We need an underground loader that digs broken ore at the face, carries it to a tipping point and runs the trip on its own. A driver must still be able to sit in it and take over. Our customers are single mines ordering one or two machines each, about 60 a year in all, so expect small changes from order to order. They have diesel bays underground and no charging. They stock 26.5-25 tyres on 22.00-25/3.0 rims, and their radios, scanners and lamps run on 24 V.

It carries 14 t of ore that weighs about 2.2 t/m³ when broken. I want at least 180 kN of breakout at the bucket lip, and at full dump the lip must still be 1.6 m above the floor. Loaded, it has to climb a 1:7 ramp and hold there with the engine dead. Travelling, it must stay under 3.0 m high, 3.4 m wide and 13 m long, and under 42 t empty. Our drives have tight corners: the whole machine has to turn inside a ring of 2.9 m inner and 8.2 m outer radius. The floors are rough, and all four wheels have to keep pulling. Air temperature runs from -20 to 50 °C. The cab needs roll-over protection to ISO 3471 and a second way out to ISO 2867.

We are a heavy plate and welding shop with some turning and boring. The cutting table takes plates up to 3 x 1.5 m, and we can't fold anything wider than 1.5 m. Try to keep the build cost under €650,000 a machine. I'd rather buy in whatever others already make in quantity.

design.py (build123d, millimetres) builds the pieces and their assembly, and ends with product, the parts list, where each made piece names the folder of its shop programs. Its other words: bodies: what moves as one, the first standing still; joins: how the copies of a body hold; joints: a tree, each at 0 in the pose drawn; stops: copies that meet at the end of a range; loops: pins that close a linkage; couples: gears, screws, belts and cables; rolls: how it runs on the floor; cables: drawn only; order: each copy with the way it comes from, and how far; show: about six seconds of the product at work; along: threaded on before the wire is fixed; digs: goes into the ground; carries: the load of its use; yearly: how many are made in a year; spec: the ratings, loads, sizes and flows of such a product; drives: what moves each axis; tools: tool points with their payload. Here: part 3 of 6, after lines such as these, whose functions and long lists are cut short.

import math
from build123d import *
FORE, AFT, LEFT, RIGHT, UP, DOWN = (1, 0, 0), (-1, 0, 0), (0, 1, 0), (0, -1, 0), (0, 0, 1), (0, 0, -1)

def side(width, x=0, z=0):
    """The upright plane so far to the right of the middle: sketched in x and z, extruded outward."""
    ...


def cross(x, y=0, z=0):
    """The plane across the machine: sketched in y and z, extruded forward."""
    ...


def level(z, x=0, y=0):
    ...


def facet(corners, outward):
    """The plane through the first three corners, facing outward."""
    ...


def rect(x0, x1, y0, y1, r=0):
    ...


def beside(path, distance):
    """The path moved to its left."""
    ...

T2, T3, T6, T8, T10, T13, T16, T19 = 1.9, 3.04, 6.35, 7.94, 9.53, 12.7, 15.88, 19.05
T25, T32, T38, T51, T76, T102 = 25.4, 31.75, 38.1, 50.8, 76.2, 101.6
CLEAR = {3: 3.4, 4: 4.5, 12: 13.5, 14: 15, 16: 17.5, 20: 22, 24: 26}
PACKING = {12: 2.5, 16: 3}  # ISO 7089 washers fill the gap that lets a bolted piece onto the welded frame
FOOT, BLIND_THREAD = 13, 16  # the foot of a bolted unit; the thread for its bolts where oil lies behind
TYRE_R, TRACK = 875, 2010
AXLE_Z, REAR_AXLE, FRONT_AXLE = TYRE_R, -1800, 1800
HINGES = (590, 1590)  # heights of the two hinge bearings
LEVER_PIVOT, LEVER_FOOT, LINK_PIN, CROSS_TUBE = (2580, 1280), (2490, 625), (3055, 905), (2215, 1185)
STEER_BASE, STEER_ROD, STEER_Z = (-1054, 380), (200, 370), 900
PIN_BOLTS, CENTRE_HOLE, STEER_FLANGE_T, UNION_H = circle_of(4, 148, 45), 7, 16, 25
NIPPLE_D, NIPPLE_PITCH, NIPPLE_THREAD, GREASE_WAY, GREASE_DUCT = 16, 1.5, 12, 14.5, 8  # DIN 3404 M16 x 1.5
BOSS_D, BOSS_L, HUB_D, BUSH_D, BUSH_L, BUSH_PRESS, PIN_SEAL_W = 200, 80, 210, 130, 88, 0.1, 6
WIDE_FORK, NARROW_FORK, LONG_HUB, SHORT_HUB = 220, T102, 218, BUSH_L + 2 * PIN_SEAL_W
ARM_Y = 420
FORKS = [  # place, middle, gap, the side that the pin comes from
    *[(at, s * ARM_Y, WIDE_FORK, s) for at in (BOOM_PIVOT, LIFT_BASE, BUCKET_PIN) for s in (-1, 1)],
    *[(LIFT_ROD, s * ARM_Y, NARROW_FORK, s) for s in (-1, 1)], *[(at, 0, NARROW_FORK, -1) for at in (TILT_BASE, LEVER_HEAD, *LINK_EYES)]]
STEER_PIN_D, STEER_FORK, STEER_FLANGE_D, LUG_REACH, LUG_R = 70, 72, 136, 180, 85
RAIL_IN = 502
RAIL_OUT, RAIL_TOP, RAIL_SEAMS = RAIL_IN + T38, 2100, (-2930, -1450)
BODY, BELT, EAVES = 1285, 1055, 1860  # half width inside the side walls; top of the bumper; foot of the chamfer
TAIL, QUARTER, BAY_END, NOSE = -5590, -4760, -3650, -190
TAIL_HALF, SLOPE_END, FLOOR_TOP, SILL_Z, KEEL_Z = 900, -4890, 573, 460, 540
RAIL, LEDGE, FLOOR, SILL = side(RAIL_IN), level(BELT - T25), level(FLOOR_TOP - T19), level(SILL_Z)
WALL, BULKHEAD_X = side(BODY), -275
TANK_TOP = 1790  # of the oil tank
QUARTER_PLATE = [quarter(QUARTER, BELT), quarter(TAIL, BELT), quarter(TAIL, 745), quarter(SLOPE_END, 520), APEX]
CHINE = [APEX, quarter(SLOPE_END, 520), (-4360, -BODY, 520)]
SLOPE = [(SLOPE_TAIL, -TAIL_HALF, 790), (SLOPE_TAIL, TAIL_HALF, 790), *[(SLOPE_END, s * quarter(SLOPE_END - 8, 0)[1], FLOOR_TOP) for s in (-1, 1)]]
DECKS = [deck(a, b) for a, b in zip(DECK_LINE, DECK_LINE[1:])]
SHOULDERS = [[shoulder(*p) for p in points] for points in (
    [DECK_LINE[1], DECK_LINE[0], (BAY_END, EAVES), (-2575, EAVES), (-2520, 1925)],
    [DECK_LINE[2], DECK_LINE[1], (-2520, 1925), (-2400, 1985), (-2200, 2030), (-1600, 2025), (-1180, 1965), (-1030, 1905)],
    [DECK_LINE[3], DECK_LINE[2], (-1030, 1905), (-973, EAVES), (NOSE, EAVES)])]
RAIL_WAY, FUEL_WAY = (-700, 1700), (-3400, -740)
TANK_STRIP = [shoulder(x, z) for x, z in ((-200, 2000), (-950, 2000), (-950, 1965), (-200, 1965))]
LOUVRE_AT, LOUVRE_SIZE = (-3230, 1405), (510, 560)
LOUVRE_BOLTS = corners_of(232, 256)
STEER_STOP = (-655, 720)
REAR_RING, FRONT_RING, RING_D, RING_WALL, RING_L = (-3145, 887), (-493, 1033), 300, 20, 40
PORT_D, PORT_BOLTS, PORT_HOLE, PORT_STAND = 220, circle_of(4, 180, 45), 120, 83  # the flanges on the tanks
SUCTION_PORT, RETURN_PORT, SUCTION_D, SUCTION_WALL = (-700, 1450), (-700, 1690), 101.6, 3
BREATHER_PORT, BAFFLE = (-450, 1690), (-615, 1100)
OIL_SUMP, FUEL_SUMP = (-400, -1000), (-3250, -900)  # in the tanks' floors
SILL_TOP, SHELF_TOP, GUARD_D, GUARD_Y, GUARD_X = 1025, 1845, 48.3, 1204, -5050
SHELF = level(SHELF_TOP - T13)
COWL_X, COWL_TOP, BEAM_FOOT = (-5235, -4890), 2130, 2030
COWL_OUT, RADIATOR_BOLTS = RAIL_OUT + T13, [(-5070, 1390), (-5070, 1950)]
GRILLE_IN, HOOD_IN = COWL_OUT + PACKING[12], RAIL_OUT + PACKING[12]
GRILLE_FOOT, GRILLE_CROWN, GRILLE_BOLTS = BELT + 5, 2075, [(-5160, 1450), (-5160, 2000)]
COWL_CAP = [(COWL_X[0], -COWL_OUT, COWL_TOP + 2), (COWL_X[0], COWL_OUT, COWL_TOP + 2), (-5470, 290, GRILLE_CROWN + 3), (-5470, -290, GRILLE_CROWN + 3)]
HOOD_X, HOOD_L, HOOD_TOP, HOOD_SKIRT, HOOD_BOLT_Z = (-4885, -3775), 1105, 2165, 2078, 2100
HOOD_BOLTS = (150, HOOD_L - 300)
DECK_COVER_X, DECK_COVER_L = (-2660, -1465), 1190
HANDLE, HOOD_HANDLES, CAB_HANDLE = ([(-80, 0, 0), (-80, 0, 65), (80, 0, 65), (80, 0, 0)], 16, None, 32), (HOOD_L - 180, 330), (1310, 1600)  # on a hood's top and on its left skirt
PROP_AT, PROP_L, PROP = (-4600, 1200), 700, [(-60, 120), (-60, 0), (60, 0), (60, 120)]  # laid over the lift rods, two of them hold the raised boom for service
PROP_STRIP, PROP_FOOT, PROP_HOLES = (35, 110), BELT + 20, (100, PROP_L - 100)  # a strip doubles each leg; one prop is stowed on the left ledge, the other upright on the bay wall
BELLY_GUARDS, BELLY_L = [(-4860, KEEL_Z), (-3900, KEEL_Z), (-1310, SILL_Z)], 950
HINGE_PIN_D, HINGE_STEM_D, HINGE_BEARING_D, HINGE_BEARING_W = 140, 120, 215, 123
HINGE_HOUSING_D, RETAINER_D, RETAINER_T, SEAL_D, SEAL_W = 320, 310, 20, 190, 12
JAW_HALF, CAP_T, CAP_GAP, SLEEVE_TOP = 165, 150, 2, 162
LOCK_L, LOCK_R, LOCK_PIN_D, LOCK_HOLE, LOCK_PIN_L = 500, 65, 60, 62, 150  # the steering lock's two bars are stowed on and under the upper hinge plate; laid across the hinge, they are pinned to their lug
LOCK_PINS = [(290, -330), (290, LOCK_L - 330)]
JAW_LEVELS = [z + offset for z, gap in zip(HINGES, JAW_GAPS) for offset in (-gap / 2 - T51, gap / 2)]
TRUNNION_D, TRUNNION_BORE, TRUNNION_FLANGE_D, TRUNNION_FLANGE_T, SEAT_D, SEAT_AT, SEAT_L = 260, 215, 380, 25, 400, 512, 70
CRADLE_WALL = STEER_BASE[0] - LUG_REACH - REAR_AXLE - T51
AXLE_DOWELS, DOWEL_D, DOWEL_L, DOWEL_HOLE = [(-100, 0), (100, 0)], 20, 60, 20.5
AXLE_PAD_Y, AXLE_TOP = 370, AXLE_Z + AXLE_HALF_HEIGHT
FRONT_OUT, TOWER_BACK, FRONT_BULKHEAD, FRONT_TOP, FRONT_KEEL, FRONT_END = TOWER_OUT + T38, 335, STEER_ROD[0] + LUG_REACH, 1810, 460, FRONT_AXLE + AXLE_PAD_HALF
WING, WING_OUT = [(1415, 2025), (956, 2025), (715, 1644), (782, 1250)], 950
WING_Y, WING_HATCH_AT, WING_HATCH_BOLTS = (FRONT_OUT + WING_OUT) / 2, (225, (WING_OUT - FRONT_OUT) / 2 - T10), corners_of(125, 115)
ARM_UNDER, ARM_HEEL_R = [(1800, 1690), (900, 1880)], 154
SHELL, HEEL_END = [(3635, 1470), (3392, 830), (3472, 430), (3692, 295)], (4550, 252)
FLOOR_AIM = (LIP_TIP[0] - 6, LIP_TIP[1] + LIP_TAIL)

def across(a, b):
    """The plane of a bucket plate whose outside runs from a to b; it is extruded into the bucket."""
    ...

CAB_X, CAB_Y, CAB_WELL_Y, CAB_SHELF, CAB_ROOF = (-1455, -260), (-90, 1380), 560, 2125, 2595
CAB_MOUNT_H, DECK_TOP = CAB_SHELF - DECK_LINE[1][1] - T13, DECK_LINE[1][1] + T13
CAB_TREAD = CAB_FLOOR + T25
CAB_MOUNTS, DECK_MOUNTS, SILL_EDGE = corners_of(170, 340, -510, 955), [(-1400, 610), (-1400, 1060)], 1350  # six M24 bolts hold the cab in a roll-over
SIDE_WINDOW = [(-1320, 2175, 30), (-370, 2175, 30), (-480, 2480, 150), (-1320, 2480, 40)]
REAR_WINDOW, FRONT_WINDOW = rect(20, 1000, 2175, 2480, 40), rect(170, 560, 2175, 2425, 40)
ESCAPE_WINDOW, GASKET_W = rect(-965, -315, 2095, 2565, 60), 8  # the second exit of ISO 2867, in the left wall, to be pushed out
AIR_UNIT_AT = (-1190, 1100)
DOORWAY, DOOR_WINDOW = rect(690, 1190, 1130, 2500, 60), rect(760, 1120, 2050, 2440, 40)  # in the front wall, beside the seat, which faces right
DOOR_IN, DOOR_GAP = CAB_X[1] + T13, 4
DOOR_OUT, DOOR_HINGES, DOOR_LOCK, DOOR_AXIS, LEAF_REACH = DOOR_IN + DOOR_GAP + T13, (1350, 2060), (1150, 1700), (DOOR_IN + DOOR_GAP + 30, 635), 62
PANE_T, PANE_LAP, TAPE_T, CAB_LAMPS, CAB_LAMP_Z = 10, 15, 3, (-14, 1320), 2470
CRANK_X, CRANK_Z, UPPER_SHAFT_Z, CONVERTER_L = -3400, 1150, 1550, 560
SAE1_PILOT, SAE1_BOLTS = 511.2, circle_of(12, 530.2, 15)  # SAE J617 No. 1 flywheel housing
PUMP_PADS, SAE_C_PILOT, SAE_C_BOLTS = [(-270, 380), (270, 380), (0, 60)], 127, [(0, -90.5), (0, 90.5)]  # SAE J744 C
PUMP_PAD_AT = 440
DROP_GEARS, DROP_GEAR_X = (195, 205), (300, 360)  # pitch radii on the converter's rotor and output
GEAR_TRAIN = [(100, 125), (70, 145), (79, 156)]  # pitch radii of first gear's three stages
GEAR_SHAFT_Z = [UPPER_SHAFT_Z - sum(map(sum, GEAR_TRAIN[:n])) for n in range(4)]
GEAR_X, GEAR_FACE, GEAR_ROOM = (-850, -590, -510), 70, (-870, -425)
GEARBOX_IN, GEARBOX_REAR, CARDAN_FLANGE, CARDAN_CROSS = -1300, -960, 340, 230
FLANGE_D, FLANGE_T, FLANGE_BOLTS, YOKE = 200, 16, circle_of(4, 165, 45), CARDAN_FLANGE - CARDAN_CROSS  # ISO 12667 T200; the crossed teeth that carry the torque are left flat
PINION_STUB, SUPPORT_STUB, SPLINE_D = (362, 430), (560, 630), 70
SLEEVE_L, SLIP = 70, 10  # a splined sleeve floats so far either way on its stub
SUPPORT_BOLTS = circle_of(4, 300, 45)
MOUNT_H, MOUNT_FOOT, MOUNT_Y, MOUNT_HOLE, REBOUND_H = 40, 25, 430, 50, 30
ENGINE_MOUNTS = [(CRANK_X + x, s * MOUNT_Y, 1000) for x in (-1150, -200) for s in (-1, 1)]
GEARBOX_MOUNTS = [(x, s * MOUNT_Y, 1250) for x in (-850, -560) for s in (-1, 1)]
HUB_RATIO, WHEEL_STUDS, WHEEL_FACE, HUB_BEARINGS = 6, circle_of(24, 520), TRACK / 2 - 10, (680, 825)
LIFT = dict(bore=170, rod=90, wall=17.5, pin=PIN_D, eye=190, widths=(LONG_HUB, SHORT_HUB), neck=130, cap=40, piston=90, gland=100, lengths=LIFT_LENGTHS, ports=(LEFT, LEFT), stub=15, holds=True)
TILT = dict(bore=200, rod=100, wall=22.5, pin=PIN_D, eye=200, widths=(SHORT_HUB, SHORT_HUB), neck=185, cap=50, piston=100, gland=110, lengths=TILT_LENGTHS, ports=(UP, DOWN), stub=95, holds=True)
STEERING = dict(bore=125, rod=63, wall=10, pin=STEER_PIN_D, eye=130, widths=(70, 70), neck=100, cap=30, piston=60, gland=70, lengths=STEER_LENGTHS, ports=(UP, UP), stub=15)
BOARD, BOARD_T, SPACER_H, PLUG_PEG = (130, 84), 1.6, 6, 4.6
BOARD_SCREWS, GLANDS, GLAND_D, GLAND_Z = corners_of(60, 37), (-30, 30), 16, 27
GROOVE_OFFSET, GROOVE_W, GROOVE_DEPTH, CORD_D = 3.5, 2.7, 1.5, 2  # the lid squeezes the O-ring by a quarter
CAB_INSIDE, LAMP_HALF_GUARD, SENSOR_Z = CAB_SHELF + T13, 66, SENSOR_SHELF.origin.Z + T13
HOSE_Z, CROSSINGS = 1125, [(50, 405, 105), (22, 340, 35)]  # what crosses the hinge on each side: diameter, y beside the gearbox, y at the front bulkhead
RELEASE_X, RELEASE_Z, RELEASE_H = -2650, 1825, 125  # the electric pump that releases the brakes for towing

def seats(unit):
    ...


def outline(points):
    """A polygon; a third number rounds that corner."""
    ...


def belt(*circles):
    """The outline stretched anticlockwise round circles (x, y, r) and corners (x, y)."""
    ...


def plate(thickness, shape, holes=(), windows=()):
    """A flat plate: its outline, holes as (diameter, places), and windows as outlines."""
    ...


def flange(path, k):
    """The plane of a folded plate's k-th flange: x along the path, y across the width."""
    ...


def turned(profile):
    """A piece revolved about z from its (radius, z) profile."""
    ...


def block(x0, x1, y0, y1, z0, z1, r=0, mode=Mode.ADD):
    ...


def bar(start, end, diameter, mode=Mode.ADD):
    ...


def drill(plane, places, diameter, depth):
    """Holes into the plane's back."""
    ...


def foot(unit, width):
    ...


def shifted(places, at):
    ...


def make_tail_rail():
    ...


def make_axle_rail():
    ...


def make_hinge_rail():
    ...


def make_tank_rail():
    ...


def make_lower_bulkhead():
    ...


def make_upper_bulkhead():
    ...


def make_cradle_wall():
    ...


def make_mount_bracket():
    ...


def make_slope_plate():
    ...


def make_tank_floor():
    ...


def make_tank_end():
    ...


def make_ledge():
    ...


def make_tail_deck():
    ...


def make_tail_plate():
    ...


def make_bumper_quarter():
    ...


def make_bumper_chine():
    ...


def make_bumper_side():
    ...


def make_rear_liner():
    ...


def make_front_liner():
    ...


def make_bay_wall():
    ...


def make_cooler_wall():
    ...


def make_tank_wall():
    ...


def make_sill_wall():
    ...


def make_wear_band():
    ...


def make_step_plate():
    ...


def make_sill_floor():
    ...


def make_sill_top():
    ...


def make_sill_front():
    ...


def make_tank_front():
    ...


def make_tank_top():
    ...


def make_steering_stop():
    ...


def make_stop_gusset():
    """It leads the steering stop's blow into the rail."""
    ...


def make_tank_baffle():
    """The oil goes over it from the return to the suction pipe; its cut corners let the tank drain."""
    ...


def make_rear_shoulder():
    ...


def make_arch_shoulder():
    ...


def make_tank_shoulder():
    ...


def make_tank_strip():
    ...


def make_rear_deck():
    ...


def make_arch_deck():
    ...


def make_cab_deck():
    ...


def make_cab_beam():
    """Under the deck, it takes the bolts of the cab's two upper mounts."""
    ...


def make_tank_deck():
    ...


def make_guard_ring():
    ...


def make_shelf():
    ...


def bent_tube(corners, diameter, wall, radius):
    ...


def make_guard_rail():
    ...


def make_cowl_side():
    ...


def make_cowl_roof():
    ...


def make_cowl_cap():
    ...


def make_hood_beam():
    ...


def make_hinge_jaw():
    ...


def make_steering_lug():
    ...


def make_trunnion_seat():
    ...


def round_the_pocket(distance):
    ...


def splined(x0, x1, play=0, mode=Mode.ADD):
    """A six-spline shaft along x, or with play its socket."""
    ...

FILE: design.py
# ---------------------------------------------------------------- bought: cylinders. Each lies along x with its pins along z. Rods and strokes

def port_places(bore, wall, neck, cap, piston, lengths, ports, stub, **_):
    """The mouths of a barrel's two ports, each with its way out."""
    return [(Vector(x, 0, 0) + Vector(way) * (bore / 2 + wall + stub), Vector(way)) for x, way in zip((neck + cap + 25, neck + cap + lengths[1] - lengths[0] + piston - 25), ports)]


def make_barrel(bore, rod, wall, pin, eye, widths, neck, cap, piston, gland, lengths, ports, stub, holds=False):
    floor = neck + cap
    mouth, r = floor + lengths[1] - lengths[0] + piston, bore / 2 + wall
    with BuildPart() as part:
        add(Rot(0, 90, 0) * turned([(0, neck), (r - 8, neck), (r, neck + 8), (r, mouth + gland - 45), (r + 5, mouth + gland - 40), (r + 5, mouth + gland), (rod / 2 + 0.05, mouth + gland), (rod / 2 + 0.05, mouth), (bore / 2, mouth), (bore / 2, floor), (0, floor)]))
        bar((0, 0, -widths[0] / 2), (0, 0, widths[0] / 2), eye)
        block(0, neck, -0.4 * eye, 0.4 * eye, -min(widths) / 2, min(widths) / 2)
        for place, way in port_places(bore, wall, neck, cap, piston, lengths, ports, stub):
            bar(place - way * (wall + stub - 3), place, 44)
        if holds:
            block(floor + 55, floor + 165, r - 10, r + 60, -40, 40, 3)  # the load-holding valve
        bar((0, 0, -widths[0]), (0, 0, widths[0]), pin + 0.2, Mode.SUBTRACT)
    return part.part


def make_rod(bore, rod, pin, eye, widths, neck, cap, piston, lengths, **_):
    end = neck + cap - lengths[0]
    with BuildPart() as part:
        bar((end, 0, 0), (end + piston, 0, 0), bore - 0.1)
        bar((end, 0, 0), (-eye / 2 - 10, 0, 0), rod)
        block(-eye / 2 - 10, 0, -0.3 * eye, 0.3 * eye, -widths[1] / 2 + 2, widths[1] / 2 - 2)
        bar((0, 0, -widths[1] / 2), (0, 0, widths[1] / 2), eye)
        bar((0, 0, -widths[1]), (0, 0, widths[1]), pin + 0.2, Mode.SUBTRACT)
    return part.part


def make_lift_barrel():
    return make_barrel(**LIFT)


def make_lift_rod():
    return make_rod(**LIFT)


def make_tilt_barrel():
    return make_barrel(**TILT)


def make_tilt_rod():
    return make_rod(**TILT)


def make_steering_barrel():
    return make_barrel(**STEERING)


def make_steering_rod():
    return make_rod(**STEERING)


# ---------------------------------------------------------------- bought: drive line

def shaft_flange(x, way, hole):
    """A cardan flange with its face at x and its body toward way."""
    bar((x, 0, 0), (x + way * FLANGE_T, 0, 0), FLANGE_D)
    drill(cross(max(x, x + way * FLANGE_T)), FLANGE_BOLTS, hole, FLANGE_T)


def end_yoke(x, way, reach):
    """The yoke that takes the cross at x; its root lies toward way."""
    for s in (-1, 1):
        bar((x, 55 * s, 0), (x, 85 * s, 0), 84)
        block(*sorted((x, x + way * reach)), *sorted((55 * s, 85 * s)), -42, 42)


def spider(x):
    bar((x, -85, 0), (x, 85, 0), 47)
    bar((x, -54.9, 0), (x, 54.9, 0), 58)
    bar((x, 0, -88), (x, 0, 88), 48)
    bar((x, 0, -57.9), (x, 0, 57.9), 62)


def open_yoke(x, way):
    """The shaft's own yoke, which takes the cross at x."""
    for s in (-1, 1):
        bar((x, 0, 58 * s), (x, 0, 88 * s), 84)
        block(*sorted((x, x + way * 75)), -42, 42, *sorted((58 * s, 88 * s)))
    block(*sorted((x + way * 75, x + way * 100)), -42, 42, -88, 88)


def cardan(length, flanged):
    """A shaft from x = 0; each end is a flange or a splined sleeve. One with two flanges has a slip joint in its tube."""
    with BuildPart() as part:
        crosses = []
        for end, way, is_flange in zip((0, length), (1, -1), flanged):
            x = end + way * (YOKE if is_flange else SLEEVE_L + 75)
            crosses.append(x + way * 100)
            end_yoke(x, -way, YOKE - FLANGE_T if is_flange else 70)
            spider(x)
            open_yoke(x, way)
            if is_flange:
                shaft_flange(end, way, CLEAR[14])
            else:
                bar((end, 0, 0), (end + way * SLEEVE_L, 0, 0), 105)
                block(*sorted((end + way * SLEEVE_L, end + way * (SLEEVE_L + 15))), -85, 85, -42, 42)
                splined(*sorted((end, end + way * (SLEEVE_L - 1))), 0.05, Mode.SUBTRACT)
        bar((crosses[0], 0, 0), (crosses[1], 0, 0), 100)
        if all(flanged):
            bar((crosses[0] + 60, 0, 0), (crosses[0] + 340, 0, 0), 118)  # its splines are left out
    return part.part


def make_upper_shaft():
    return cardan(GEARBOX_IN - CRANK_X - CONVERTER_L, (True, True))


def make_rear_shaft():
    return cardan(GEARBOX_REAR - REAR_AXLE - PINION_STUB[0] - SLIP, (False, True))


def make_front_shaft():
    return cardan(FRONT_AXLE - PINION_STUB[0] - SUPPORT_STUB[0] - 2 * SLIP, (False, False))


def make_hinge_yoke():
    with BuildPart() as part:
        end_yoke(0, -1, YOKE - FLANGE_T)
        shaft_flange(-YOKE, 1, CLEAR[14])
        bar((0, -85, 0), (0, 85, 0), 47.1, Mode.SUBTRACT)
    return part.part


def make_hinge_cross():
    with BuildPart() as part:
        spider(0)
    return part.part


def make_hinge_shaft_sleeve():
    with BuildPart() as part:
        open_yoke(0, 1)
        bar((0, 0, -88), (0, 0, 88), 48.1, Mode.SUBTRACT)
        bar((100, 0, 0), (310, 0, 0), 100)
        splined(110, 310, 0.05, Mode.SUBTRACT)
    return part.part


def make_hinge_shaft_spline():
    with BuildPart() as part:
        open_yoke(0, -1)
        bar((0, 0, -88), (0, 0, 88), 48.1, Mode.SUBTRACT)
        splined(-310, -100)
    return part.part


def make_support_bearing():
    x = FRONT_BULKHEAD
    with BuildPart() as part:
        bar((x - 20, 0, 0), (x, 0, 0), 350)
        bar((x, 0, 0), (SUPPORT_STUB[0] - 2, 0, 0), 229)
        drill(cross(x), SUPPORT_BOLTS, CLEAR[16], 20)
        bar((x - 20, 0, 0), (SUPPORT_STUB[0], 0, 0), 90.1, Mode.SUBTRACT)
        bar((x - 20, 0, 0), (x - 10, 0, 0), 210, Mode.SUBTRACT)
        bar((SUPPORT_STUB[0] - 60.1, 0, 0), (SUPPORT_STUB[0] - 19.9, 0, 0), 130.1, Mode.SUBTRACT)
    return part.part


def make_support_shaft():
    with BuildPart() as part:
        shaft_flange(CARDAN_FLANGE, 1, 14)
        bar((CARDAN_FLANGE + FLANGE_T, 0, 0), (FRONT_BULKHEAD - 10.1, 0, 0), 120)
        bar((CARDAN_FLANGE, 0, 0), (SUPPORT_STUB[0], 0, 0), 90)
        bar((SUPPORT_STUB[0] - 60, 0, 0), (SUPPORT_STUB[0] - 20, 0, 0), 130)
        splined(SUPPORT_STUB[0], SUPPORT_STUB[1] - 2)
    return part.part


def mount_feet(mounts, origin, root):
    for x, y, z in (Vector(m) - Vector(origin) for m in mounts):
        block(x - 60, x + 60, *sorted((math.copysign(root, y), y + math.copysign(55, y))), z + MOUNT_H, z + MOUNT_H + MOUNT_FOOT)
        drill(level(z + MOUNT_H + MOUNT_FOOT), [(x, y)], MOUNT_HOLE, MOUNT_FOOT)


def make_gearbox():
    rise = UPPER_SHAFT_Z - AXLE_Z
    with BuildPart() as part:
        block(GEARBOX_REAR + 60, -CARDAN_FLANGE - 60, -190, 190, -210, 330, 20)
        block(GEARBOX_IN + 70, -CARDAN_FLANGE - 90, -290, 290, 290, 960, 70)
        block(-1050, -650, -180, 180, 960, 1060, 15)  # its shift valve
        for y in (-150, 150):
            bar((-450, y, 560), (-400, y, 560), 230)  # clutch covers
        mount_feet(GEARBOX_MOUNTS, (0, 0, AXLE_Z), 280)
        bar((GEARBOX_REAR + 20, 0, 0), (-CARDAN_FLANGE - 20, 0, 0), 130)
        bar((GEARBOX_IN + 20, 0, rise), (GEARBOX_IN + 70, 0, rise), 130)
        block(GEAR_ROOM[0], GEAR_ROOM[1] - 13, -165, 165, -175, rise + 130, mode=Mode.SUBTRACT)
        bar((GEARBOX_REAR, 0, 0), (-CARDAN_FLANGE, 0, 0), 90.1, Mode.SUBTRACT)
        bar((GEARBOX_IN, 0, rise), (GEAR_ROOM[1] + 0.1, 0, rise), 90.1, Mode.SUBTRACT)
        for z in GEAR_SHAFT_Z[1:3]:
            bar((GEAR_ROOM[0] - 20.1, 0, z - AXLE_Z), (GEAR_ROOM[1] + 0.1, 0, z - AXLE_Z), 70.1, Mode.SUBTRACT)
    return part.part


def gear(stage, wheel):
    """A gear of the train, drawn to its pitch circle."""
    bar((GEAR_X[stage], 0, 0), (GEAR_X[stage] + GEAR_FACE, 0, 0), 2 * GEAR_TRAIN[stage][wheel] - 1)


def clutch_shaft(stage, drum):
    with BuildPart() as part:
        bar((GEAR_ROOM[0] - 20, 0, 0), (GEAR_ROOM[1], 0, 0), 70)
        gear(stage, 1)
        gear(stage + 1, 0)
        bar((GEAR_X[0] + GEAR_FACE + 15, 0, 0), (GEAR_X[1] - 15, 0, 0), drum)  # the wet clutch
    return part.part


def make_direction_shaft():
    return clutch_shaft(0, 220)


def make_range_shaft():
    return clutch_shaft(1, 200)


def make_gearbox_output():
    with BuildPart() as part:
        shaft_flange(GEARBOX_REAR, 1, 14)
        shaft_flange(-CARDAN_FLANGE, -1, 14)
        bar((GEARBOX_REAR, 0, 0), (-CARDAN_FLANGE, 0, 0), 90)
        gear(2, 1)
        bar((GEAR_ROOM[0] + 0.1, 0, 0), (GEAR_ROOM[1] - 13.1, 0, 0), 110)
    return part.part


def make_gearbox_input():
    with BuildPart() as part:
        shaft_flange(GEARBOX_IN, 1, 14)
        bar((GEARBOX_IN, 0, 0), (GEAR_ROOM[1], 0, 0), 90)
        bar((GEAR_ROOM[0] + 0.1, 0, 0), (GEAR_X[0], 0, 0), 110)
        gear(0, 0)
    return part.part


def make_converter_output():
    with BuildPart() as part:
        shaft_flange(CONVERTER_L, -1, 14)
        bar((DROP_GEAR_X[0], 0, 0), (CONVERTER_L, 0, 0), 90)
        bar((DROP_GEAR_X[0], 0, 0), (DROP_GEAR_X[1], 0, 0), 2 * DROP_GEARS[1] - 1)
    return part.part


def make_converter_rotor():
    """Impeller and turbine as one, as with the lock-up clutch shut; its nose is splined into the flywheel."""
    (a, b), r = DROP_GEAR_X, DROP_GEARS[0] - 0.5
    with BuildPart() as part:
        add(Rot(0, 90, 0) * turned([(0, 5), (210, 5, 60), (210, 170, 60), (45, 170), (45, a), (r, a), (r, b), (0, b)]))
        splined(-60, 5)
    return part.part


def make_converter():
    rise = UPPER_SHAFT_Z - CRANK_Z
    with BuildPart() as part:
        add(Rot(0, 90, 0) * turned([(0, -8), (SAE1_PILOT / 2 - 0.05, -8), (SAE1_PILOT / 2 - 0.05, 0), (285, 0), (285, 20), (243, 20), (243, 200), (200, 280), (0, 280)]))
        drill(cross(20), SAE1_BOLTS, CLEAR[12], 20)
        with BuildSketch(cross(270)):
            add(belt((0, 0, 220), (270, 380, 135), (0, rise, 230), (-270, 380, 135)))
        extrude(amount=PUMP_PAD_AT - 270)
        bar((PUMP_PAD_AT, 0, rise), (CONVERTER_L - 20, 0, rise), 130)
        bar((-8, 0, 0), (190, 0, 0), 440, Mode.SUBTRACT)
        for z, r, end in zip((0, rise), DROP_GEARS, (0, CONVERTER_L)):
            bar((DROP_GEAR_X[0] - 0.1, 0, z), (DROP_GEAR_X[1] + 0.1, 0, z), 2 * r + 16, Mode.SUBTRACT)
            bar((DROP_GEAR_X[0], 0, z), (end, 0, z), 90.1, Mode.SUBTRACT)
        drill(cross(PUMP_PAD_AT), PUMP_PADS, SAE_C_PILOT, 14)
        drill(cross(PUMP_PAD_AT), [p for pad in PUMP_PADS for p in shifted(SAE_C_BOLTS, pad)], 16, 35)
    return part.part


def make_pump():
    with BuildPart() as part:
        add(plate(20, belt((0, -90.5, 24), (0, 0, 76), (0, 90.5, 24), (0, 0, 76)), [(CLEAR[16], SAE_C_BOLTS)]))
        bar((0, 0, -12), (0, 0, 0), SAE_C_PILOT - 0.05)
        bar((0, 0, 20), (0, 0, 80), 130)
        block(-90, 90, -66, 66, 80, 300, 20)
        block(-30, 30, -45, 45, 300, 340, 5)
    return part.part


def make_engine():
    with BuildPart() as part:
        block(-1250, -130, -195, 195, -150, 430, 20)
        block(-1230, -150, -175, 175, 425, 600, 15)
        block(-1210, -170, -145, 145, 590, 730, 35)  # rocker cover
        block(-1150, -250, -170, 170, -440, -140, 50)  # sump
        bar((-135, 0, 0), (0, 0, 0), 600)
        bar((-1310, 0, 0), (-1250, 0, 0), 300)  # damper
        mount_feet(ENGINE_MOUNTS, (CRANK_X, 0, CRANK_Z), 180)
        for s in (-1, 1):
            bar((-1150, 240 * s, 520), (-230, 240 * s, 520), 100)  # manifolds
            for k in range(6):
                bar((-1090 + 160 * k, 170 * s, 520), (-1090 + 160 * k, 240 * s, 520), 70)
        bar((-520, -330, 470), (-410, -330, 470), 250)  # turbocharger
        bar((-640, -330, 470), (-330, -330, 470), 130)
        bar((-1100, 240, 520), (-1100, 240, 620), 90)  # charge air inlet
        bar((-1240, -280, 230), (-1020, -280, 230), 190)  # alternator
        bar((-520, 250, 60), (-130, 250, 60), 135)  # starter
        for x in (-900, -770):
            bar((x, -245, -60), (x, -245, 220), 110)  # oil filters
        block(-1000, -700, 190, 245, 100, 360, 5)  # engine controller
        drill(cross(0), [(0, 0)], SAE1_PILOT, 100)
        drill(cross(0), SAE1_BOLTS, 12, 26)
        bar((-300, 0, 0), (0, 0, 0), 130.1, Mode.SUBTRACT)
        bar((-300, 0, 0), (-259.9, 0, 0), 160.1, Mode.SUBTRACT)
    return part.part


def make_flywheel():
    with BuildPart() as part:
        add(Rot(0, 90, 0) * turned([(0, -299.9), (80, -299.9), (80, -260), (65, -260), (65, -95), (240, -95), (240, -8.5), (0, -8.5)]))
        splined(-62, -8.5, 0.05, Mode.SUBTRACT)
    return part.part


def rubber_mount(height, bolt_size):
    """Its rubber spigot keeps the foot off the bolt."""
    bore, spigot = CLEAR[bolt_size] / 2, MOUNT_HOLE / 2 - 0.2
    return turned([(bore, 0), (50, 0), (50, 6), (45, height / 2), (50, height - 6), (50, height), (spigot, height), (spigot, height + 12), (bore, height + 12)])


def rebound_rubber(bolt_size):
    bore = CLEAR[bolt_size] / 2
    return turned([(bore, 0), (45, 0), (45, REBOUND_H - 8), (50, REBOUND_H - 8), (50, REBOUND_H), (bore, REBOUND_H)])


# ---------------------------------------------------------------- bought: units on two or four bolts

def radiator_lugs():
    """The faces by which the radiator is bolted to the cowl."""
    return [Plane(seats("Radiator")[0].inverse() * face.location) for spot in RADIATOR_BOLTS for face in both_sides(spot, RAIL_OUT - PACKING[16])]


def make_radiator():
    with BuildPart() as part:
        foot("Radiator", 50)
        block(-495, 495, 20, 210, 0, 1015, 8)
        for k in range(16):
            block(-450, 450, 20, 30, 100 + 55 * k, 125 + 55 * k, mode=Mode.SUBTRACT)
        for lug in radiator_lugs():
            bar(lug.origin, lug.offset(-50).origin, 70)
            drill(lug, [(0, 0)], 16, 40)
        bar((0, 210, 530), (0, 335, 530), 920)
        bar((0, 215, 530), (0, 335, 530), 900, Mode.SUBTRACT)
        bar((0, 210, 530), (0, 420, 530), 170)  # fan motor
        for radius in range(115, 450, 24):  # the fan's guard
            add(Pos(0, 331, 530) * Rot(-90, 0, 0) * turned(rect(radius, radius + 14, 0, 4)))
        block(-455, 455, 325, 333, 520, 540)
        block(-10, 10, 325, 333, 75, 985)
        blade = Solid.make_box(370, 10, 130, Plane((70, -5, -65)))
        add([Pos(0, 275, 530) * Rot(0, 45 * k, 0) * Rot(30, 0, 0) * blade for k in range(8)])
    return part.part


def tank_flange():
    """Sold with an O-ring in its face, inside the bolts."""
    bar((0, 0, 0), (0, 0, FOOT), PORT_D - 10)
    drill(level(FOOT), PORT_BOLTS, CLEAR[12], FOOT)


def make_filler():
    with BuildPart() as part:
        tank_flange()
        add(turned([(0, -60), (40, -60), (40, 0), (48, 0), (48, RING_L - 2, 8), (0, RING_L - 2)]))
    return part.part


def make_sump_cover():
    with BuildPart() as part:
        tank_flange()
        add(Pos(0, 0, FOOT) * hexagon(27, 7))  # the drain plug
    return part.part


def make_tank_breather():
    with BuildPart() as part:
        tank_flange()
        bar((0, 0, 0), (0, 0, PORT_STAND), 80)
        bar((0, 0, 0), (0, 0, -70), 16)  # the sender, which looks down at the oil
    return part.part


def make_fuel_pick_up():
    with BuildPart() as part:
        tank_flange()
        bar((0, 0, FLOOR_TOP + 25 - BELT), (0, 0, 40), 22)
        for y, height, size in ((-38, 40, 22), (38, 70, 40)):  # return and breather
            bar((0, y, -30), (0, y, height), size)
    return part.part


def tank_elbow(size):
    with BuildPart() as part:
        tank_flange()
        bar((0, 0, 0), (0, 0, PORT_STAND + size / 2 + 3), size + 6)
        bar((0, 0, PORT_STAND), (-100, 0, PORT_STAND), size)
    return part.part


def make_return_filter():
    with BuildPart() as part:
        foot("Return filter", 60)
        block(-150, 150, -30, 30, 0, 30)
        add(Pos(0, 0, PORT_STAND) * Rot(0, 90, 0) * turned([(0, -215), (75, -215, 20), (75, 215, 20), (0, 215)]))
    return part.part


def make_suction_manifold():
    with BuildPart() as part:
        foot("Suction manifold", 60)
        block(-150, 150, -65, 65, 0, PORT_STAND + 65, 15)
    return part.part


def make_rail_clamp():
    with BuildPart() as part:
        foot("Rail clamp", 40)
        block(-36, 36, -20, 20, 0, 190)
        for size, y, _ in CROSSINGS:
            bar((0, -20, RAIL_IN - y), (0, 20, RAIL_IN - y), size, Mode.SUBTRACT)
    return part.part


def make_hose_clamp():
    with BuildPart() as part:
        foot("Hose clamp", 72)
        block(-150, 150, -36, 36, 0, 30)
        for size, _, y in CROSSINGS:
            drill(level(30), [(-y, 0), (y, 0)], size, 30)
    return part.part


def make_cab_air_unit():
    """Its condenser and its fresh-air filter breathe through the slots in the left wall."""
    reach = CAB_Y[1] - AIR_UNIT_AT[1]
    with BuildPart() as part:
        foot("Cab air unit", 200)
        block(-120, 120, -reach, reach, 0, 300, 12)
        for y in (-170, -50):
            bar((110, y, 220), (135, y, 220), 75)  # outlets
    return part.part


def make_oil_cooler():
    w, h = LOUVRE_SIZE
    with BuildPart() as part:
        add(plate(3, rect(-w / 2, w / 2, -h / 2, h / 2, 25), [(CLEAR[12], LOUVRE_BOLTS)]))
        block(50 - w / 2, w / 2 - 50, 50 - h / 2, h / 2 - 50, -130, 0, 8)
        bar((0, 0, -130), (0, 0, -200), 360)  # fan
    return part.part


def make_air_cleaner():
    axis, r = 195, 165
    with BuildPart() as part:
        foot("Air cleaner", 120)
        for y in (-120, 220):
            block(-90, 90, y - 20, y + 20, 0, 120)
            bar((0, y - 20, axis), (0, y + 20, axis), 2 * r + 16)  # band clamps
        block(-60, 60, -120, 220, 0, FOOT)
        add(Pos(0, 0, axis) * Rot(-90, 0, 0) * turned([(0, -325), (70, -325), (75, -305), (r - 25, -295), (r - 5, -260), (r - 5, -205), (r + 10, -200), (r + 10, -175), (r, -170), (r, 310), (r - 30, 340), (0, 340)]))
        with BuildLine() as pipe:
            FilletPolyline((0, 335, axis + 10), (0, 730, axis + 10), (0, 730, 75), radius=100)
        with BuildSketch(Plane((0, 335, axis + 10), z_dir=LEFT)):
            Circle(60)
        sweep(path=pipe.wire())
    return part.part


def make_silencer():
    with BuildPart() as part:
        foot("Silencer", 120)
        for x in (-300, 300):
            block(x - 20, x + 20, -60, 60, 0, 80)
        add(Pos(0, 0, 225) * Rot(0, 90, 0) * turned([(0, -560), (55, -560), (55, -450), (185, -420, 30), (185, 420, 30), (0, 450)]))
        bar((200, 0, 225), (200, 240, 225), 110)
    return part.part


def make_fuel_filter():
    with BuildPart() as part:
        foot("Fuel filter", 120)
        add(turned([(0, 0), (70, 0), (70, 90), (103, 100), (103, 160), (95, 165), (95, 470, 45), (20, 485), (20, 510), (0, 510)]))
    return part.part


def make_accumulator():
    with BuildPart() as part:
        foot("Accumulator", 90)
        block(-40, 40, -45, 45, 0, 130)
        add(Pos(0, 0, 180) * Rot(90, 0, 0) * turned([(0, -265), (25, -265), (25, -235), (75, -235, 45), (75, 235, 45), (0, 235)]))
    return part.part


def make_fire_tank():
    with BuildPart() as part:
        foot("Fire tank", 120)
        add(turned([(0, 0), (85, 0), (85, 40), (102, 45), (102, 265, 70), (25, 265), (25, 310), (0, 310)]))
    return part.part


def make_fire_nozzle():
    with BuildPart() as part:
        foot("Fire nozzle", 40)
        bar((0, 0, 0), (0, 0, 45), 24)
        bar((0, 0, 32), (0, 30, 62), 20)
    return part.part


def make_fire_release():
    with BuildPart() as part:
        foot("Fire release", 80)
        block(-40, 40, -40, 40, 0, 60, 4)
        add(turned([(0, 55), (10, 55), (10, 75), (22, 75), (22, 88, 6), (0, 90)]))
    return part.part

def make_grease_pump():
    with BuildPart() as part:
        foot("Grease pump", 160)
        block(-110, 130, -90, 90, 0, 150, 8)
        add(turned([(0, 140), (120, 140), (120, 320), (140, 330), (140, 490, 25), (0, 505)]))
    return part.part


def make_battery():
    with BuildPart() as part:
        foot("Battery", 200)
        block(-256, 257, -111, 112, 0, 200, 6)
        for y in (-70, 70):
            bar((210, y, 195), (210, y, 223), 18)
    return part.part


def valve_bank(unit, sections, width, height):
    with BuildPart() as part:
        foot(unit, width)
        for k in range(sections):
            x = 70 * (k - (sections - 1) / 2)
            block(x - 35, x + 35, -width / 2, width / 2, 0, height, 3)
            for s in (-1, 1):
                if 0 < k < sections - 1:
                    bar((x, s * width / 2, height / 2), (x, s * (width / 2 + 55), height / 2), 45)  # pilot coils
                bar((x, s * width / 4, height), (x, s * width / 4, height + 20), 42)  # ports
    return part.part


def make_main_valve():
    return valve_bank("Main valve", 4, 160, 150)


def make_steering_valve():
    return valve_bank("Steering valve", 4, 130, 100)


def valve_block(unit):
    with BuildPart() as part:
        foot(unit, 100)
        block(-85, 85, -60, 60, 0, 100, 3)
        for x in (-40, 40):
            bar((x, -60, 55), (x, -110, 55), 42)  # cartridges
    return part.part


def make_release_pump():
    with BuildPart() as part:
        foot("Release pump", 100)
        block(20, 100, -60, 60, 0, RELEASE_H, 3)
        bar((-110, 0, 62), (20, 0, 62), 114)  # motor
        block(-80, -20, -25, 25, 100, RELEASE_H, 3)  # contactor
    return part.part


def make_horn():
    with BuildPart() as part:
        foot("Horn", 60)
        block(-50, 50, -35, 35, 0, 100, 6)
        add(Pos(0, 35, 55) * Rot(-90, 0, 0) * turned([(0, 0), (25, 0), (40, 30), (36, 30), (20, 3), (0, 3)]))
    return part.part


def make_lamp():
    with BuildPart() as part:
        foot("Lamp", 50)
        add(turned([(0, 0), (40, 0), (58, 35), (58, 80), (52, 80), (52, 76), (0, 82)]))
    return part.part


def make_stop_button():
    with BuildPart() as part:
        foot("Stop button", 70)
        block(-36, 36, -36, 36, 0, 55, 4)
        add(turned([(0, 50), (14, 50), (14, 72), (25, 72), (25, 86, 8), (0, 88)]))
    return part.part


def make_main_switch():
    with BuildPart() as part:
        foot("Main switch", 80)
        bar((0, 0, 0), (0, 0, 60), 90)
        block(-40, 40, -9, 9, 55, 90, 4)
    return part.part


def make_laser_scanner():
    with BuildPart() as part:
        foot("Laser scanner", 100)
        block(-53, 53, -51, 51, 0, 100, 6)
        add(turned([(0, 95), (38, 95), (46, 150), (48, 150), (48, 162), (0, 162)]))
    return part.part


def make_camera():
    with BuildPart() as part:
        foot("Camera", 80)
        block(-50, 50, -45, 45, 0, 85, 8)
        bar((0, 40, 48), (0, 60, 48), 50)
    return part.part


def make_navigation_computer():
    with BuildPart() as part:
        foot("Navigation computer", 200)
        block(-125, 125, -100, 100, 0, 90, 6)
        for k in range(-4, 5):
            block(24 * k - 3, 24 * k + 3, -85, 85, 85, 105)
        bar((-112, 0, 85), (-112, 0, 230), 14)  # aerial
    return part.part


def make_stop_receiver():
    with BuildPart() as part:
        foot("Stop receiver", 100)
        block(-60, 60, -50, 50, 0, 60, 4)
        bar((0, -30, 55), (0, -30, 220), 12)  # aerial
    return part.part


def make_junction_box():
    with BuildPart() as part:
        foot("Junction box", 120)
        block(-100, 100, -80, 80, 0, 90, 3)
    return part.part


def make_seat():
    with BuildPart() as part:
        foot("Seat", 240)
        block(-80, 80, -120, 120, 0, 350, 15)
        block(-205, 205, -230, 200, 340, 450, 35)
        block(-200, 200, 160, 240, 410, 1010, 30)
    return part.part


def make_pedal():
    with BuildPart() as part:
        foot("Pedal", 70)
        block(-65, 20, -30, 30, 0, 55, 4)
        add(Pos(65, 0, 8) * Rot(0, 40, 0) * Solid.make_box(175, 70, 14, Plane((-175, -35, 0))))
    return part.part


def make_joystick():
    with BuildPart() as part:
        foot("Joystick", 90)
        block(-45, 45, -45, 45, 0, 95, 8)
        add(Pos(0, 0, 55) * Rot(-90, 0, 0) * turned([(0, 40), (35, 45), (12, 90), (12, 110), (24, 125), (24, 200, 15), (0, 205)]))
    return part.part


def make_display():
    with BuildPart() as part:
        foot("Display", 90)
        block(-105, 105, -70, 70, 0, 50, 5)
        block(-77, 77, -44, 44, 48, 50, mode=Mode.SUBTRACT)
    return part.part


def make_hinge_encoder():
    with BuildPart() as part:
        foot("Hinge encoder", 50)
        bar((0, 0, 0), (0, 0, FRONT_TOP - HINGES[1] - SLEEVE_TOP - T13 - 14), 46)
    return part.part


def make_door_hinge():
    y, z, stop = LEAF_REACH, DOOR_AXIS[0] - DOOR_IN, DOOR_AXIS[0] - DOOR_OUT - FOOT
    with BuildPart() as part:
        foot("Door hinge", 40)
        block(-40, 40, 15, y, 0, FOOT)
        for s in (-1, 1):
            bar((s * 20, y, z), (s * 40, y, z), 30)
            block(*sorted((s * 20, s * 40)), y - 15, y, 0, z)
        bar((-40, y, z), (40, y, z), 14)
        block(-40, 40, y - 35, y - 18, 0, z + 45)
        block(-40, 40, y - 35, y + stop, z + 22, z + 45)  # the stop
    return part.part


def make_door_leaf():
    y, z = -LEAF_REACH, DOOR_AXIS[0] - DOOR_OUT
    with BuildPart() as part:
        foot("Door leaf", 40)
        block(-19.8, 19.8, y, -15, 3, FOOT)
        bar((-19.8, y, z), (19.8, y, z), 30)
        bar((-20, y, z), (20, y, z), 14.1, Mode.SUBTRACT)
    return part.part


def make_door_lock():
    with BuildPart() as part:
        foot("Door lock", 56)
        bar((0, 0, 0), (0, 0, 30), 54)
        bar((0, 0, 0), (0, 0, 30), 18.1, Mode.SUBTRACT)
        bar((0, 0, 7.9), (0, 0, 16.1), 32, Mode.SUBTRACT)
    return part.part


def make_door_handle():
    with BuildPart() as part:
        add(turned([(0, -85), (9, -85), (9, 8), (15, 8), (15, 16), (9, 16), (9, 50), (0, 50)]))
        block(-12, 12, -110, 14, 45, 65, 4)
        block(-9, 9, 0, 62, -38, -2 * T13 - DOOR_GAP)  # the tongue, behind the door post
        block(-9, 9, 0, 66, -85, -67, 3)  # the lever inside the cab
    return part.part


def make_magnet():
    return turned(rect(0, 10, 0, 10))


def grown(window, distance):
    with BuildSketch() as shape:
        offset(outline(window), distance)
    return shape.sketch


def pane(window, thickness=PANE_T, windows=()):
    return plate(thickness, grown(window, PANE_LAP), windows=windows)


def tape(window):
    return pane(window, TAPE_T, [window])


def plug(hole, bore):
    return turned([(bore / 2, -T13), (hole / 2, -T13), (hole / 2, 0), (hole / 2 + 4, 0), (hole / 2 + 4, 3), (bore / 2, 3)])


def make_side_pane():
    return pane(SIDE_WINDOW)


def make_rear_pane():
    return pane(REAR_WINDOW)


def make_front_pane():
    return pane(FRONT_WINDOW)


def make_door_pane():
    return pane(DOOR_WINDOW)


def make_escape_pane():
    return plate(PANE_T, grown(ESCAPE_WINDOW, -GASKET_W))


def make_escape_gasket():
    """One lip lies on the wall and one behind the pane; its other two lips are left out."""
    with BuildPart() as part:
        add(plate(T13, ESCAPE_WINDOW))
        add(Pos(0, 0, -TAPE_T) * plate(TAPE_T, grown(ESCAPE_WINDOW, GASKET_W)))
        add(Pos(0, 0, -TAPE_T) * plate(TAPE_T + PANE_T, grown(ESCAPE_WINDOW, -GASKET_W)), mode=Mode.SUBTRACT)
        add(plate(T13, grown(ESCAPE_WINDOW, -2 * GASKET_W)), mode=Mode.SUBTRACT)
    return part.part


# ---------------------------------------------------------------- bought: fasteners

HEADS = {12: (18, 7.5), 14: (21, 8.8), 16: (24, 10), 20: (30, 12.5), 24: (36, 15)}  # ISO 4017: across flats, height
WASHERS = {12: 24, 16: 30}  # ISO 7089: outside diameter
CLIP_D, CLIP_AT = 4, -131


def hexagon(flats, height):
    with BuildPart() as part:
        with BuildSketch():
            RegularPolygon(flats / 2, 6, major_radius=False)
        extrude(amount=height)
    return part.part


def bolt(size, length):
    with BuildPart() as part:
        add(hexagon(*HEADS[size]))
        bar((0, 0, -length), (0, 0, 0), size)
    return part.part


def cap_screw(size, length, head, key):
    with BuildPart() as part:
        add(turned([(0, -length), (size / 2, -length), (size / 2, 0), (head / 2, 0), (head / 2, size), (0, size)]))
        add(Pos(0, 0, size / 2) * hexagon(key, size), mode=Mode.SUBTRACT)
    return part.part


def washer(size):
    return turned(rect(size / 2 + 0.5, WASHERS[size] / 2, 0, PACKING[size]))


def make_retainer_nut():
    with BuildPart() as part:
        add(hexagon(24, 14.8))
        bar((0, 0, 0), (0, 0, 14.8), 16, Mode.SUBTRACT)
    return part.part


def grease_nipple(thread):
    with BuildPart() as part:
        add(turned([(1.5, -8), (thread / 2, -8), (thread / 2, 5), (6, 5), (6, 9), (11, 9), (11, 12, 1), (1.5, 13)]))
        add(hexagon(thread + 6, 5))
        bar((0, 0, 0), (0, 0, 5), 3, Mode.SUBTRACT)
    return part.part


def make_grease_union():
    with BuildPart() as part:
        add(turned([(2, -8), (NIPPLE_D / 2, -8), (NIPPLE_D / 2, UNION_H), (2, UNION_H)]))
        add(hexagon(22, 8))
        bar((0, 0, 0), (0, 0, 8), 4, Mode.SUBTRACT)
    return part.part


def make_axle_dowel():
    r = DOWEL_D / 2
    return turned([(0, 0), (r - 1, 0), (r, 3), (r, DOWEL_L - 3), (r - 1, DOWEL_L), (0, DOWEL_L)])


def make_lock_pin():
    r, z = LOCK_PIN_D / 2, CLIP_AT
    with BuildPart() as part:
        add(turned([(0, -LOCK_PIN_L), (r - 4, -LOCK_PIN_L), (r, 4 - LOCK_PIN_L), (r, 0), (r + 8, 0), (r + 8, 9), (0, 9)]))
        bar((-r, 0, z), (r, 0, z), CLIP_D + 0.2, Mode.SUBTRACT)
    return part.part


def make_lock_clip():
    y = (LOCK_PIN_D + CLIP_D) / 2 - 0.04
    return bent_tube([(x, v, CLIP_AT) for x, v in ((45, 0), (-60, 0), (-60, y), (10, y), (32, y - 8))], CLIP_D, None, 10)


def make_module_o_ring():
    """At its free section, as it lies in the groove."""
    path = outline(round_the_pocket(GROOVE_OFFSET)).wire()
    with BuildPart() as part:
        with BuildSketch(Plane(path @ 0, z_dir=path % 0)):
            Circle(CORD_D / 2)
        sweep(path=path)
    return part.part


def make_board_spacer():
    return turned(rect(1.6, 3, 0, SPACER_H))


def make_cable_gland():
    with BuildPart() as part:
        add(turned([(0, -8), (GLAND_D / 2, -8), (GLAND_D / 2, 5.5), (10.6, 5.5), (10.6, 19), (7.6, 25), (0, 25)]))
        add(hexagon(19, 3.5))
        bar((0, 0, -8), (0, 0, 25), 9, Mode.SUBTRACT)
    return part.part


# ---------------------------------------------------------------- places

def one(plane, piece):
    return plane.location * piece


def mirrored(plane, piece):
    """The place on the left of a piece that lies in this plane on the right."""
    flip, depth = lambda v: Vector(v.X, -v.Y, v.Z), piece.bounding_box().size.Z
    return Plane(flip(plane.origin + plane.z_dir * depth), flip(plane.x_dir), -flip(plane.z_dir)).location


def pair(plane, piece):
    """Right copy, then left."""
    return [plane.location * piece, mirrored(plane, piece) * piece]


def pairs(planes, piece):
    return [copy for plane in planes for copy in pair(plane, piece)]


def at(places, piece):
    return [(p.location if isinstance(p, Plane) else p) * piece for p in places]


def spread(places, pattern, lift=0):
    return [(p.location if isinstance(p, Plane) else p) * Pos(u, v, lift) for p in places for u, v in pattern]


def outward(point, y, way):
    """On the axis across the machine through (x, z), at y, facing that way."""
    return Plane((point[0], y, point[1]), FORE, (0, way, 0))


def both_sides(point, y):
    return [outward(point, s * y, s) for s in (-1, 1)]


def aimed(base, tip, y):
    """The places of a cylinder's barrel and rod."""
    return [Plane((p[0], y, p[1]), (tip[0] - base[0], 0, tip[1] - base[1]), RIGHT) for p in (base, tip)]


def steering(s):
    (a, b), (c, d) = STEER_BASE, STEER_ROD
    return [Plane((x, s * y, STEER_Z), (c - a, s * (d - b), 0), UP) for x, y in (STEER_BASE, STEER_ROD)]


if __name__ == "__main__":
    axles = [level(AXLE_Z, REAR_AXLE), Plane((FRONT_AXLE, 0, AXLE_Z), AFT, UP)]
    wheel_ends = [end for x in (REAR_AXLE, FRONT_AXLE) for end in both_sides((x, AXLE_Z), 0)]
    wheels = spread(wheel_ends, [(0, 0)], TRACK / 2)
    hub_bearings = [place for end in wheel_ends for place in (end.location * Pos(0, 0, HUB_BEARINGS[0]), end.location * Pos(0, 0, HUB_BEARINGS[1] + 51) * Rot(180, 0, 0))]
    cradle_ends = [Plane((REAR_AXLE, 0, AXLE_Z), (0, s, 0), (s, 0, 0)) for s in (-1, 1)]
    axle_pads = [Plane((x, s * AXLE_PAD_Y, AXLE_TOP), (-s, 0, 0), UP) for x in (REAR_AXLE, FRONT_AXLE) for s in (-1, 1)]
    hinges = [level(z) for z in HINGES]
    lock_pins = spread([level(HINGES[1] + T51 / 2 + T38)], LOCK_PINS)
    retainers = [Plane((0, 0, z + s * (HINGE_BEARING_W / 2 + RETAINER_T)), FORE, (0, 0, -s)) for z in HINGES for s in (-1, 1)]
    steer_eyes = [((x, s * y), way) for (x, y), way in ((STEER_BASE, FORE), (STEER_ROD, AFT)) for s in (-1, 1)]
    steer_pins = [Plane((*p, STEER_Z + STEER_FORK / 2 + T51), way, UP) for p, way in steer_eyes]
    pin_heads = [outward(p, y + way * (gap / 2 + BOSS_L), way) for p, y, gap, way in FORKS]
    lever_pin_head = outward(LEVER_PIVOT, -WIDE_FORK / 2 - BOSS_L, -1)
    rings = [*both_sides(REAR_RING, BODY + T32), outward(FRONT_RING, -BODY - T13, -1)]
    pick_ups = [level(BELT, FUEL_WAY[0], s * FUEL_WAY[1]) for s in (1, -1)]
    oil_ports = [outward(p, -RAIL_IN, 1) for p in (SUCTION_PORT, RETURN_PORT, BREATHER_PORT)]
    sumps = [Plane((x, s * y, floor - T32), FORE, DOWN) for (x, y), s, floor in ((FUEL_SUMP, 1, FLOOR_TOP), (FUEL_SUMP, -1, FLOOR_TOP), (OIL_SUMP, 1, SILL_Z + T13))]
    louvres = both_sides(LOUVRE_AT, BODY + T13)
    hoods = [cross(x) for x in HOOD_X]
    hood_handles = [face for x in HOOD_X for face in (level(HOOD_TOP, x + HOOD_HANDLES[0]), outward((x + HOOD_HANDLES[1], HOOD_TOP - 45), HOOD_IN + T6, 1))]
    hood_seats = [face for x in HOOD_X for u in HOOD_BOLTS for face in both_sides((x + u, HOOD_BOLT_Z), RAIL_OUT)]
    grille_seats = [face for spot in GRILLE_BOLTS for face in both_sides(spot, COWL_OUT)]
    deck_covers = [level(RAIL_TOP, x) for x in DECK_COVER_X]
    wing_hatches = [side(y).location * flange(WING, 1).location * Pos(*WING_HATCH_AT) for y in (FRONT_OUT + T10, T10 - WING_OUT)]
    props = [cross(*PROP_AT, BELT), Plane((BAY_END, PROP_AT[1], PROP_FOOT), LEFT, UP)]
    belly_guards = [Plane((x, 0, z), FORE, DOWN) for x, z in BELLY_GUARDS]
    mounts = [Plane(p, FORE, UP) for p in ENGINE_MOUNTS + GEARBOX_MOUNTS]
    cab_mounts = spread([level(SILL_TOP)], CAB_MOUNTS) + spread([level(DECK_TOP)], DECK_MOUNTS)
    cab_rebounds = spread([level(CAB_TREAD)], CAB_MOUNTS) + spread([level(CAB_INSIDE)], DECK_MOUNTS)
    pump_pads = [cross(CRANK_X + PUMP_PAD_AT, y, CRANK_Z + z) for y, z in PUMP_PADS]
    flanges = [Plane((x, 0, z), LEFT, way) for x, z, way in ((GEARBOX_REAR, AXLE_Z, AFT), (GEARBOX_IN, UPPER_SHAFT_Z, AFT), (CRANK_X + CONVERTER_L, UPPER_SHAFT_Z, FORE), (-CARDAN_FLANGE, AXLE_Z, FORE), (CARDAN_FLANGE, AXLE_Z, AFT))]
    arm_plates = [side(ARM_Y + NARROW_FORK / 2), side(ARM_Y - NARROW_FORK / 2 - T32)]
    arm_core = side(ARM_Y - NARROW_FORK / 2)
    sole = across(*beside(ARM_UNDER[::-1], 15)).location
    heel, floor = across(SHELL[-1], HEEL_END).location, across(HEEL_END, FLOOR_AIM).location
    modules = seats("Module housing")
    short_bolt, medium_bolt, pin_bolt = bolt(12, 25), bolt(12, 35), bolt(16, 45)

    assembly = Compound(children=[
        *pair(RAIL, make_axle_rail()),  # Axle rail
        one(RAIL, make_tank_rail()),  # Tank rail-1
        one(side(-RAIL_OUT), make_hinge_rail()),  # Hinge rail-1
        *pair(RAIL, make_tail_rail()),  # Tail rail
        one(cross(BULKHEAD_X - T76), make_lower_bulkhead()),  # Lower bulkhead-1
        one(cross(BULKHEAD_X - T51), make_upper_bulkhead()),  # Upper bulkhead-1
        *at([cross(REAR_AXLE - CRADLE_WALL - T51), cross(REAR_AXLE + CRADLE_WALL)], make_cradle_wall()),  # Cradle wall
        *at(spread(cradle_ends, [(0, 0)], SEAT_AT), make_trunnion_seat()),  # Trunnion seat
        *at([level(z) for z in JAW_LEVELS], make_hinge_jaw()),  # Hinge jaw
        *at([Plane((*p, STEER_Z + z), way, UP) for p, way in steer_eyes for z in (-STEER_FORK / 2 - T51, STEER_FORK / 2)], make_steering_lug()),  # Steering lug
        *at([Plane((x, y, z - T32), AFT if y > 0 else FORE, UP) for x, y, z in ENGINE_MOUNTS + GEARBOX_MOUNTS], make_mount_bracket()),  # Mount bracket
        one(facet(SLOPE, DOWN), make_slope_plate()),  # Slope plate-1
        *pair(FLOOR, make_tank_floor()),  # Tank floor
        *pair(cross(BAY_END), make_tank_end()),  # Tank end
        *pair(LEDGE, make_ledge()),  # Ledge
        one(LEDGE, make_tail_deck()),  # Tail deck-1
        one(cross(TAIL - T38), make_tail_plate()),  # Tail plate-1
        *pair(facet(QUARTER_PLATE, RIGHT), make_bumper_quarter()),  # Bumper quarter
        *pair(facet(CHINE, RIGHT), make_bumper_chine()),  # Bumper chine
        *pair(WALL, make_bumper_side()),  # Bumper side
        *pair(side(RAIL_OUT), make_rear_liner()),  # Rear liner
        *pair(side(RAIL_OUT), make_front_liner()),  # Front liner
        *pair(cross(BAY_END), make_bay_wall()),  # Bay wall
        *pair(WALL, make_cooler_wall()),  # Cooler wall
        one(WALL, make_tank_wall()),  # Tank wall-1
        one(side(-BODY - T13), make_sill_wall()),  # Sill wall-1
        one(side(BODY + T13), make_wear_band()),  # Wear band-1
        one(side(-BODY - T13 - T19), make_step_plate()),  # Step plate-1
        *pair(SILL, make_sill_floor()),  # Sill floor
        one(level(SILL_TOP - T38), make_sill_top()),  # Sill top-1
        one(cross(NOSE - T19), make_sill_front()),  # Sill front-1
        one(cross(NOSE - T19), make_tank_front()),  # Tank front-1
        one(level(TANK_TOP), make_tank_top()),  # Tank top-1
        *pair(cross(NOSE, *STEER_STOP), make_steering_stop()),  # Steering stop
        *pair(level(STEER_STOP[1] - T38 / 2), make_stop_gusset()),  # Stop gusset
        one(cross(BAFFLE[0]), make_tank_baffle()),  # Tank baffle-1
        *pair(facet(SHOULDERS[0], RIGHT), make_rear_shoulder()),  # Rear shoulder
        *pair(facet(SHOULDERS[1], RIGHT), make_arch_shoulder()),  # Arch shoulder
        one(facet(SHOULDERS[2], RIGHT), make_tank_shoulder()),  # Tank shoulder-1
        one(facet(TANK_STRIP, RIGHT).offset(T13), make_tank_strip()),  # Tank strip-1
        *pair(facet(DECKS[0], UP), make_rear_deck()),  # Rear deck
        one(facet(DECKS[1], UP), make_arch_deck()),  # Arch deck-1
        one(level(DECK_TOP - T13), make_cab_deck()),  # Cab deck-1
        one(level(DECK_TOP - T13 - T76), make_cab_beam()),  # Cab beam-1
        one(facet(DECKS[2], UP), make_tank_deck()),  # Tank deck-1
        *at(rings, make_guard_ring()),  # Guard ring
        *pair(side(RAIL_OUT), make_cowl_side()),  # Cowl side
        one(level(COWL_TOP), make_cowl_roof()),  # Cowl roof-1
        one(facet(COWL_CAP, UP), make_cowl_cap()),  # Cowl cap-1
        *pair(side(RAIL_OUT - T19), make_hood_beam()),  # Hood beam
        *pair(SHELF, make_shelf()),  # Shelf
        *at([Pos(0, 0, SHELF_TOP - T13 / 2) * Rot(a, 0, 0) for a in (0, 180)], make_guard_rail()),  # Guard rail
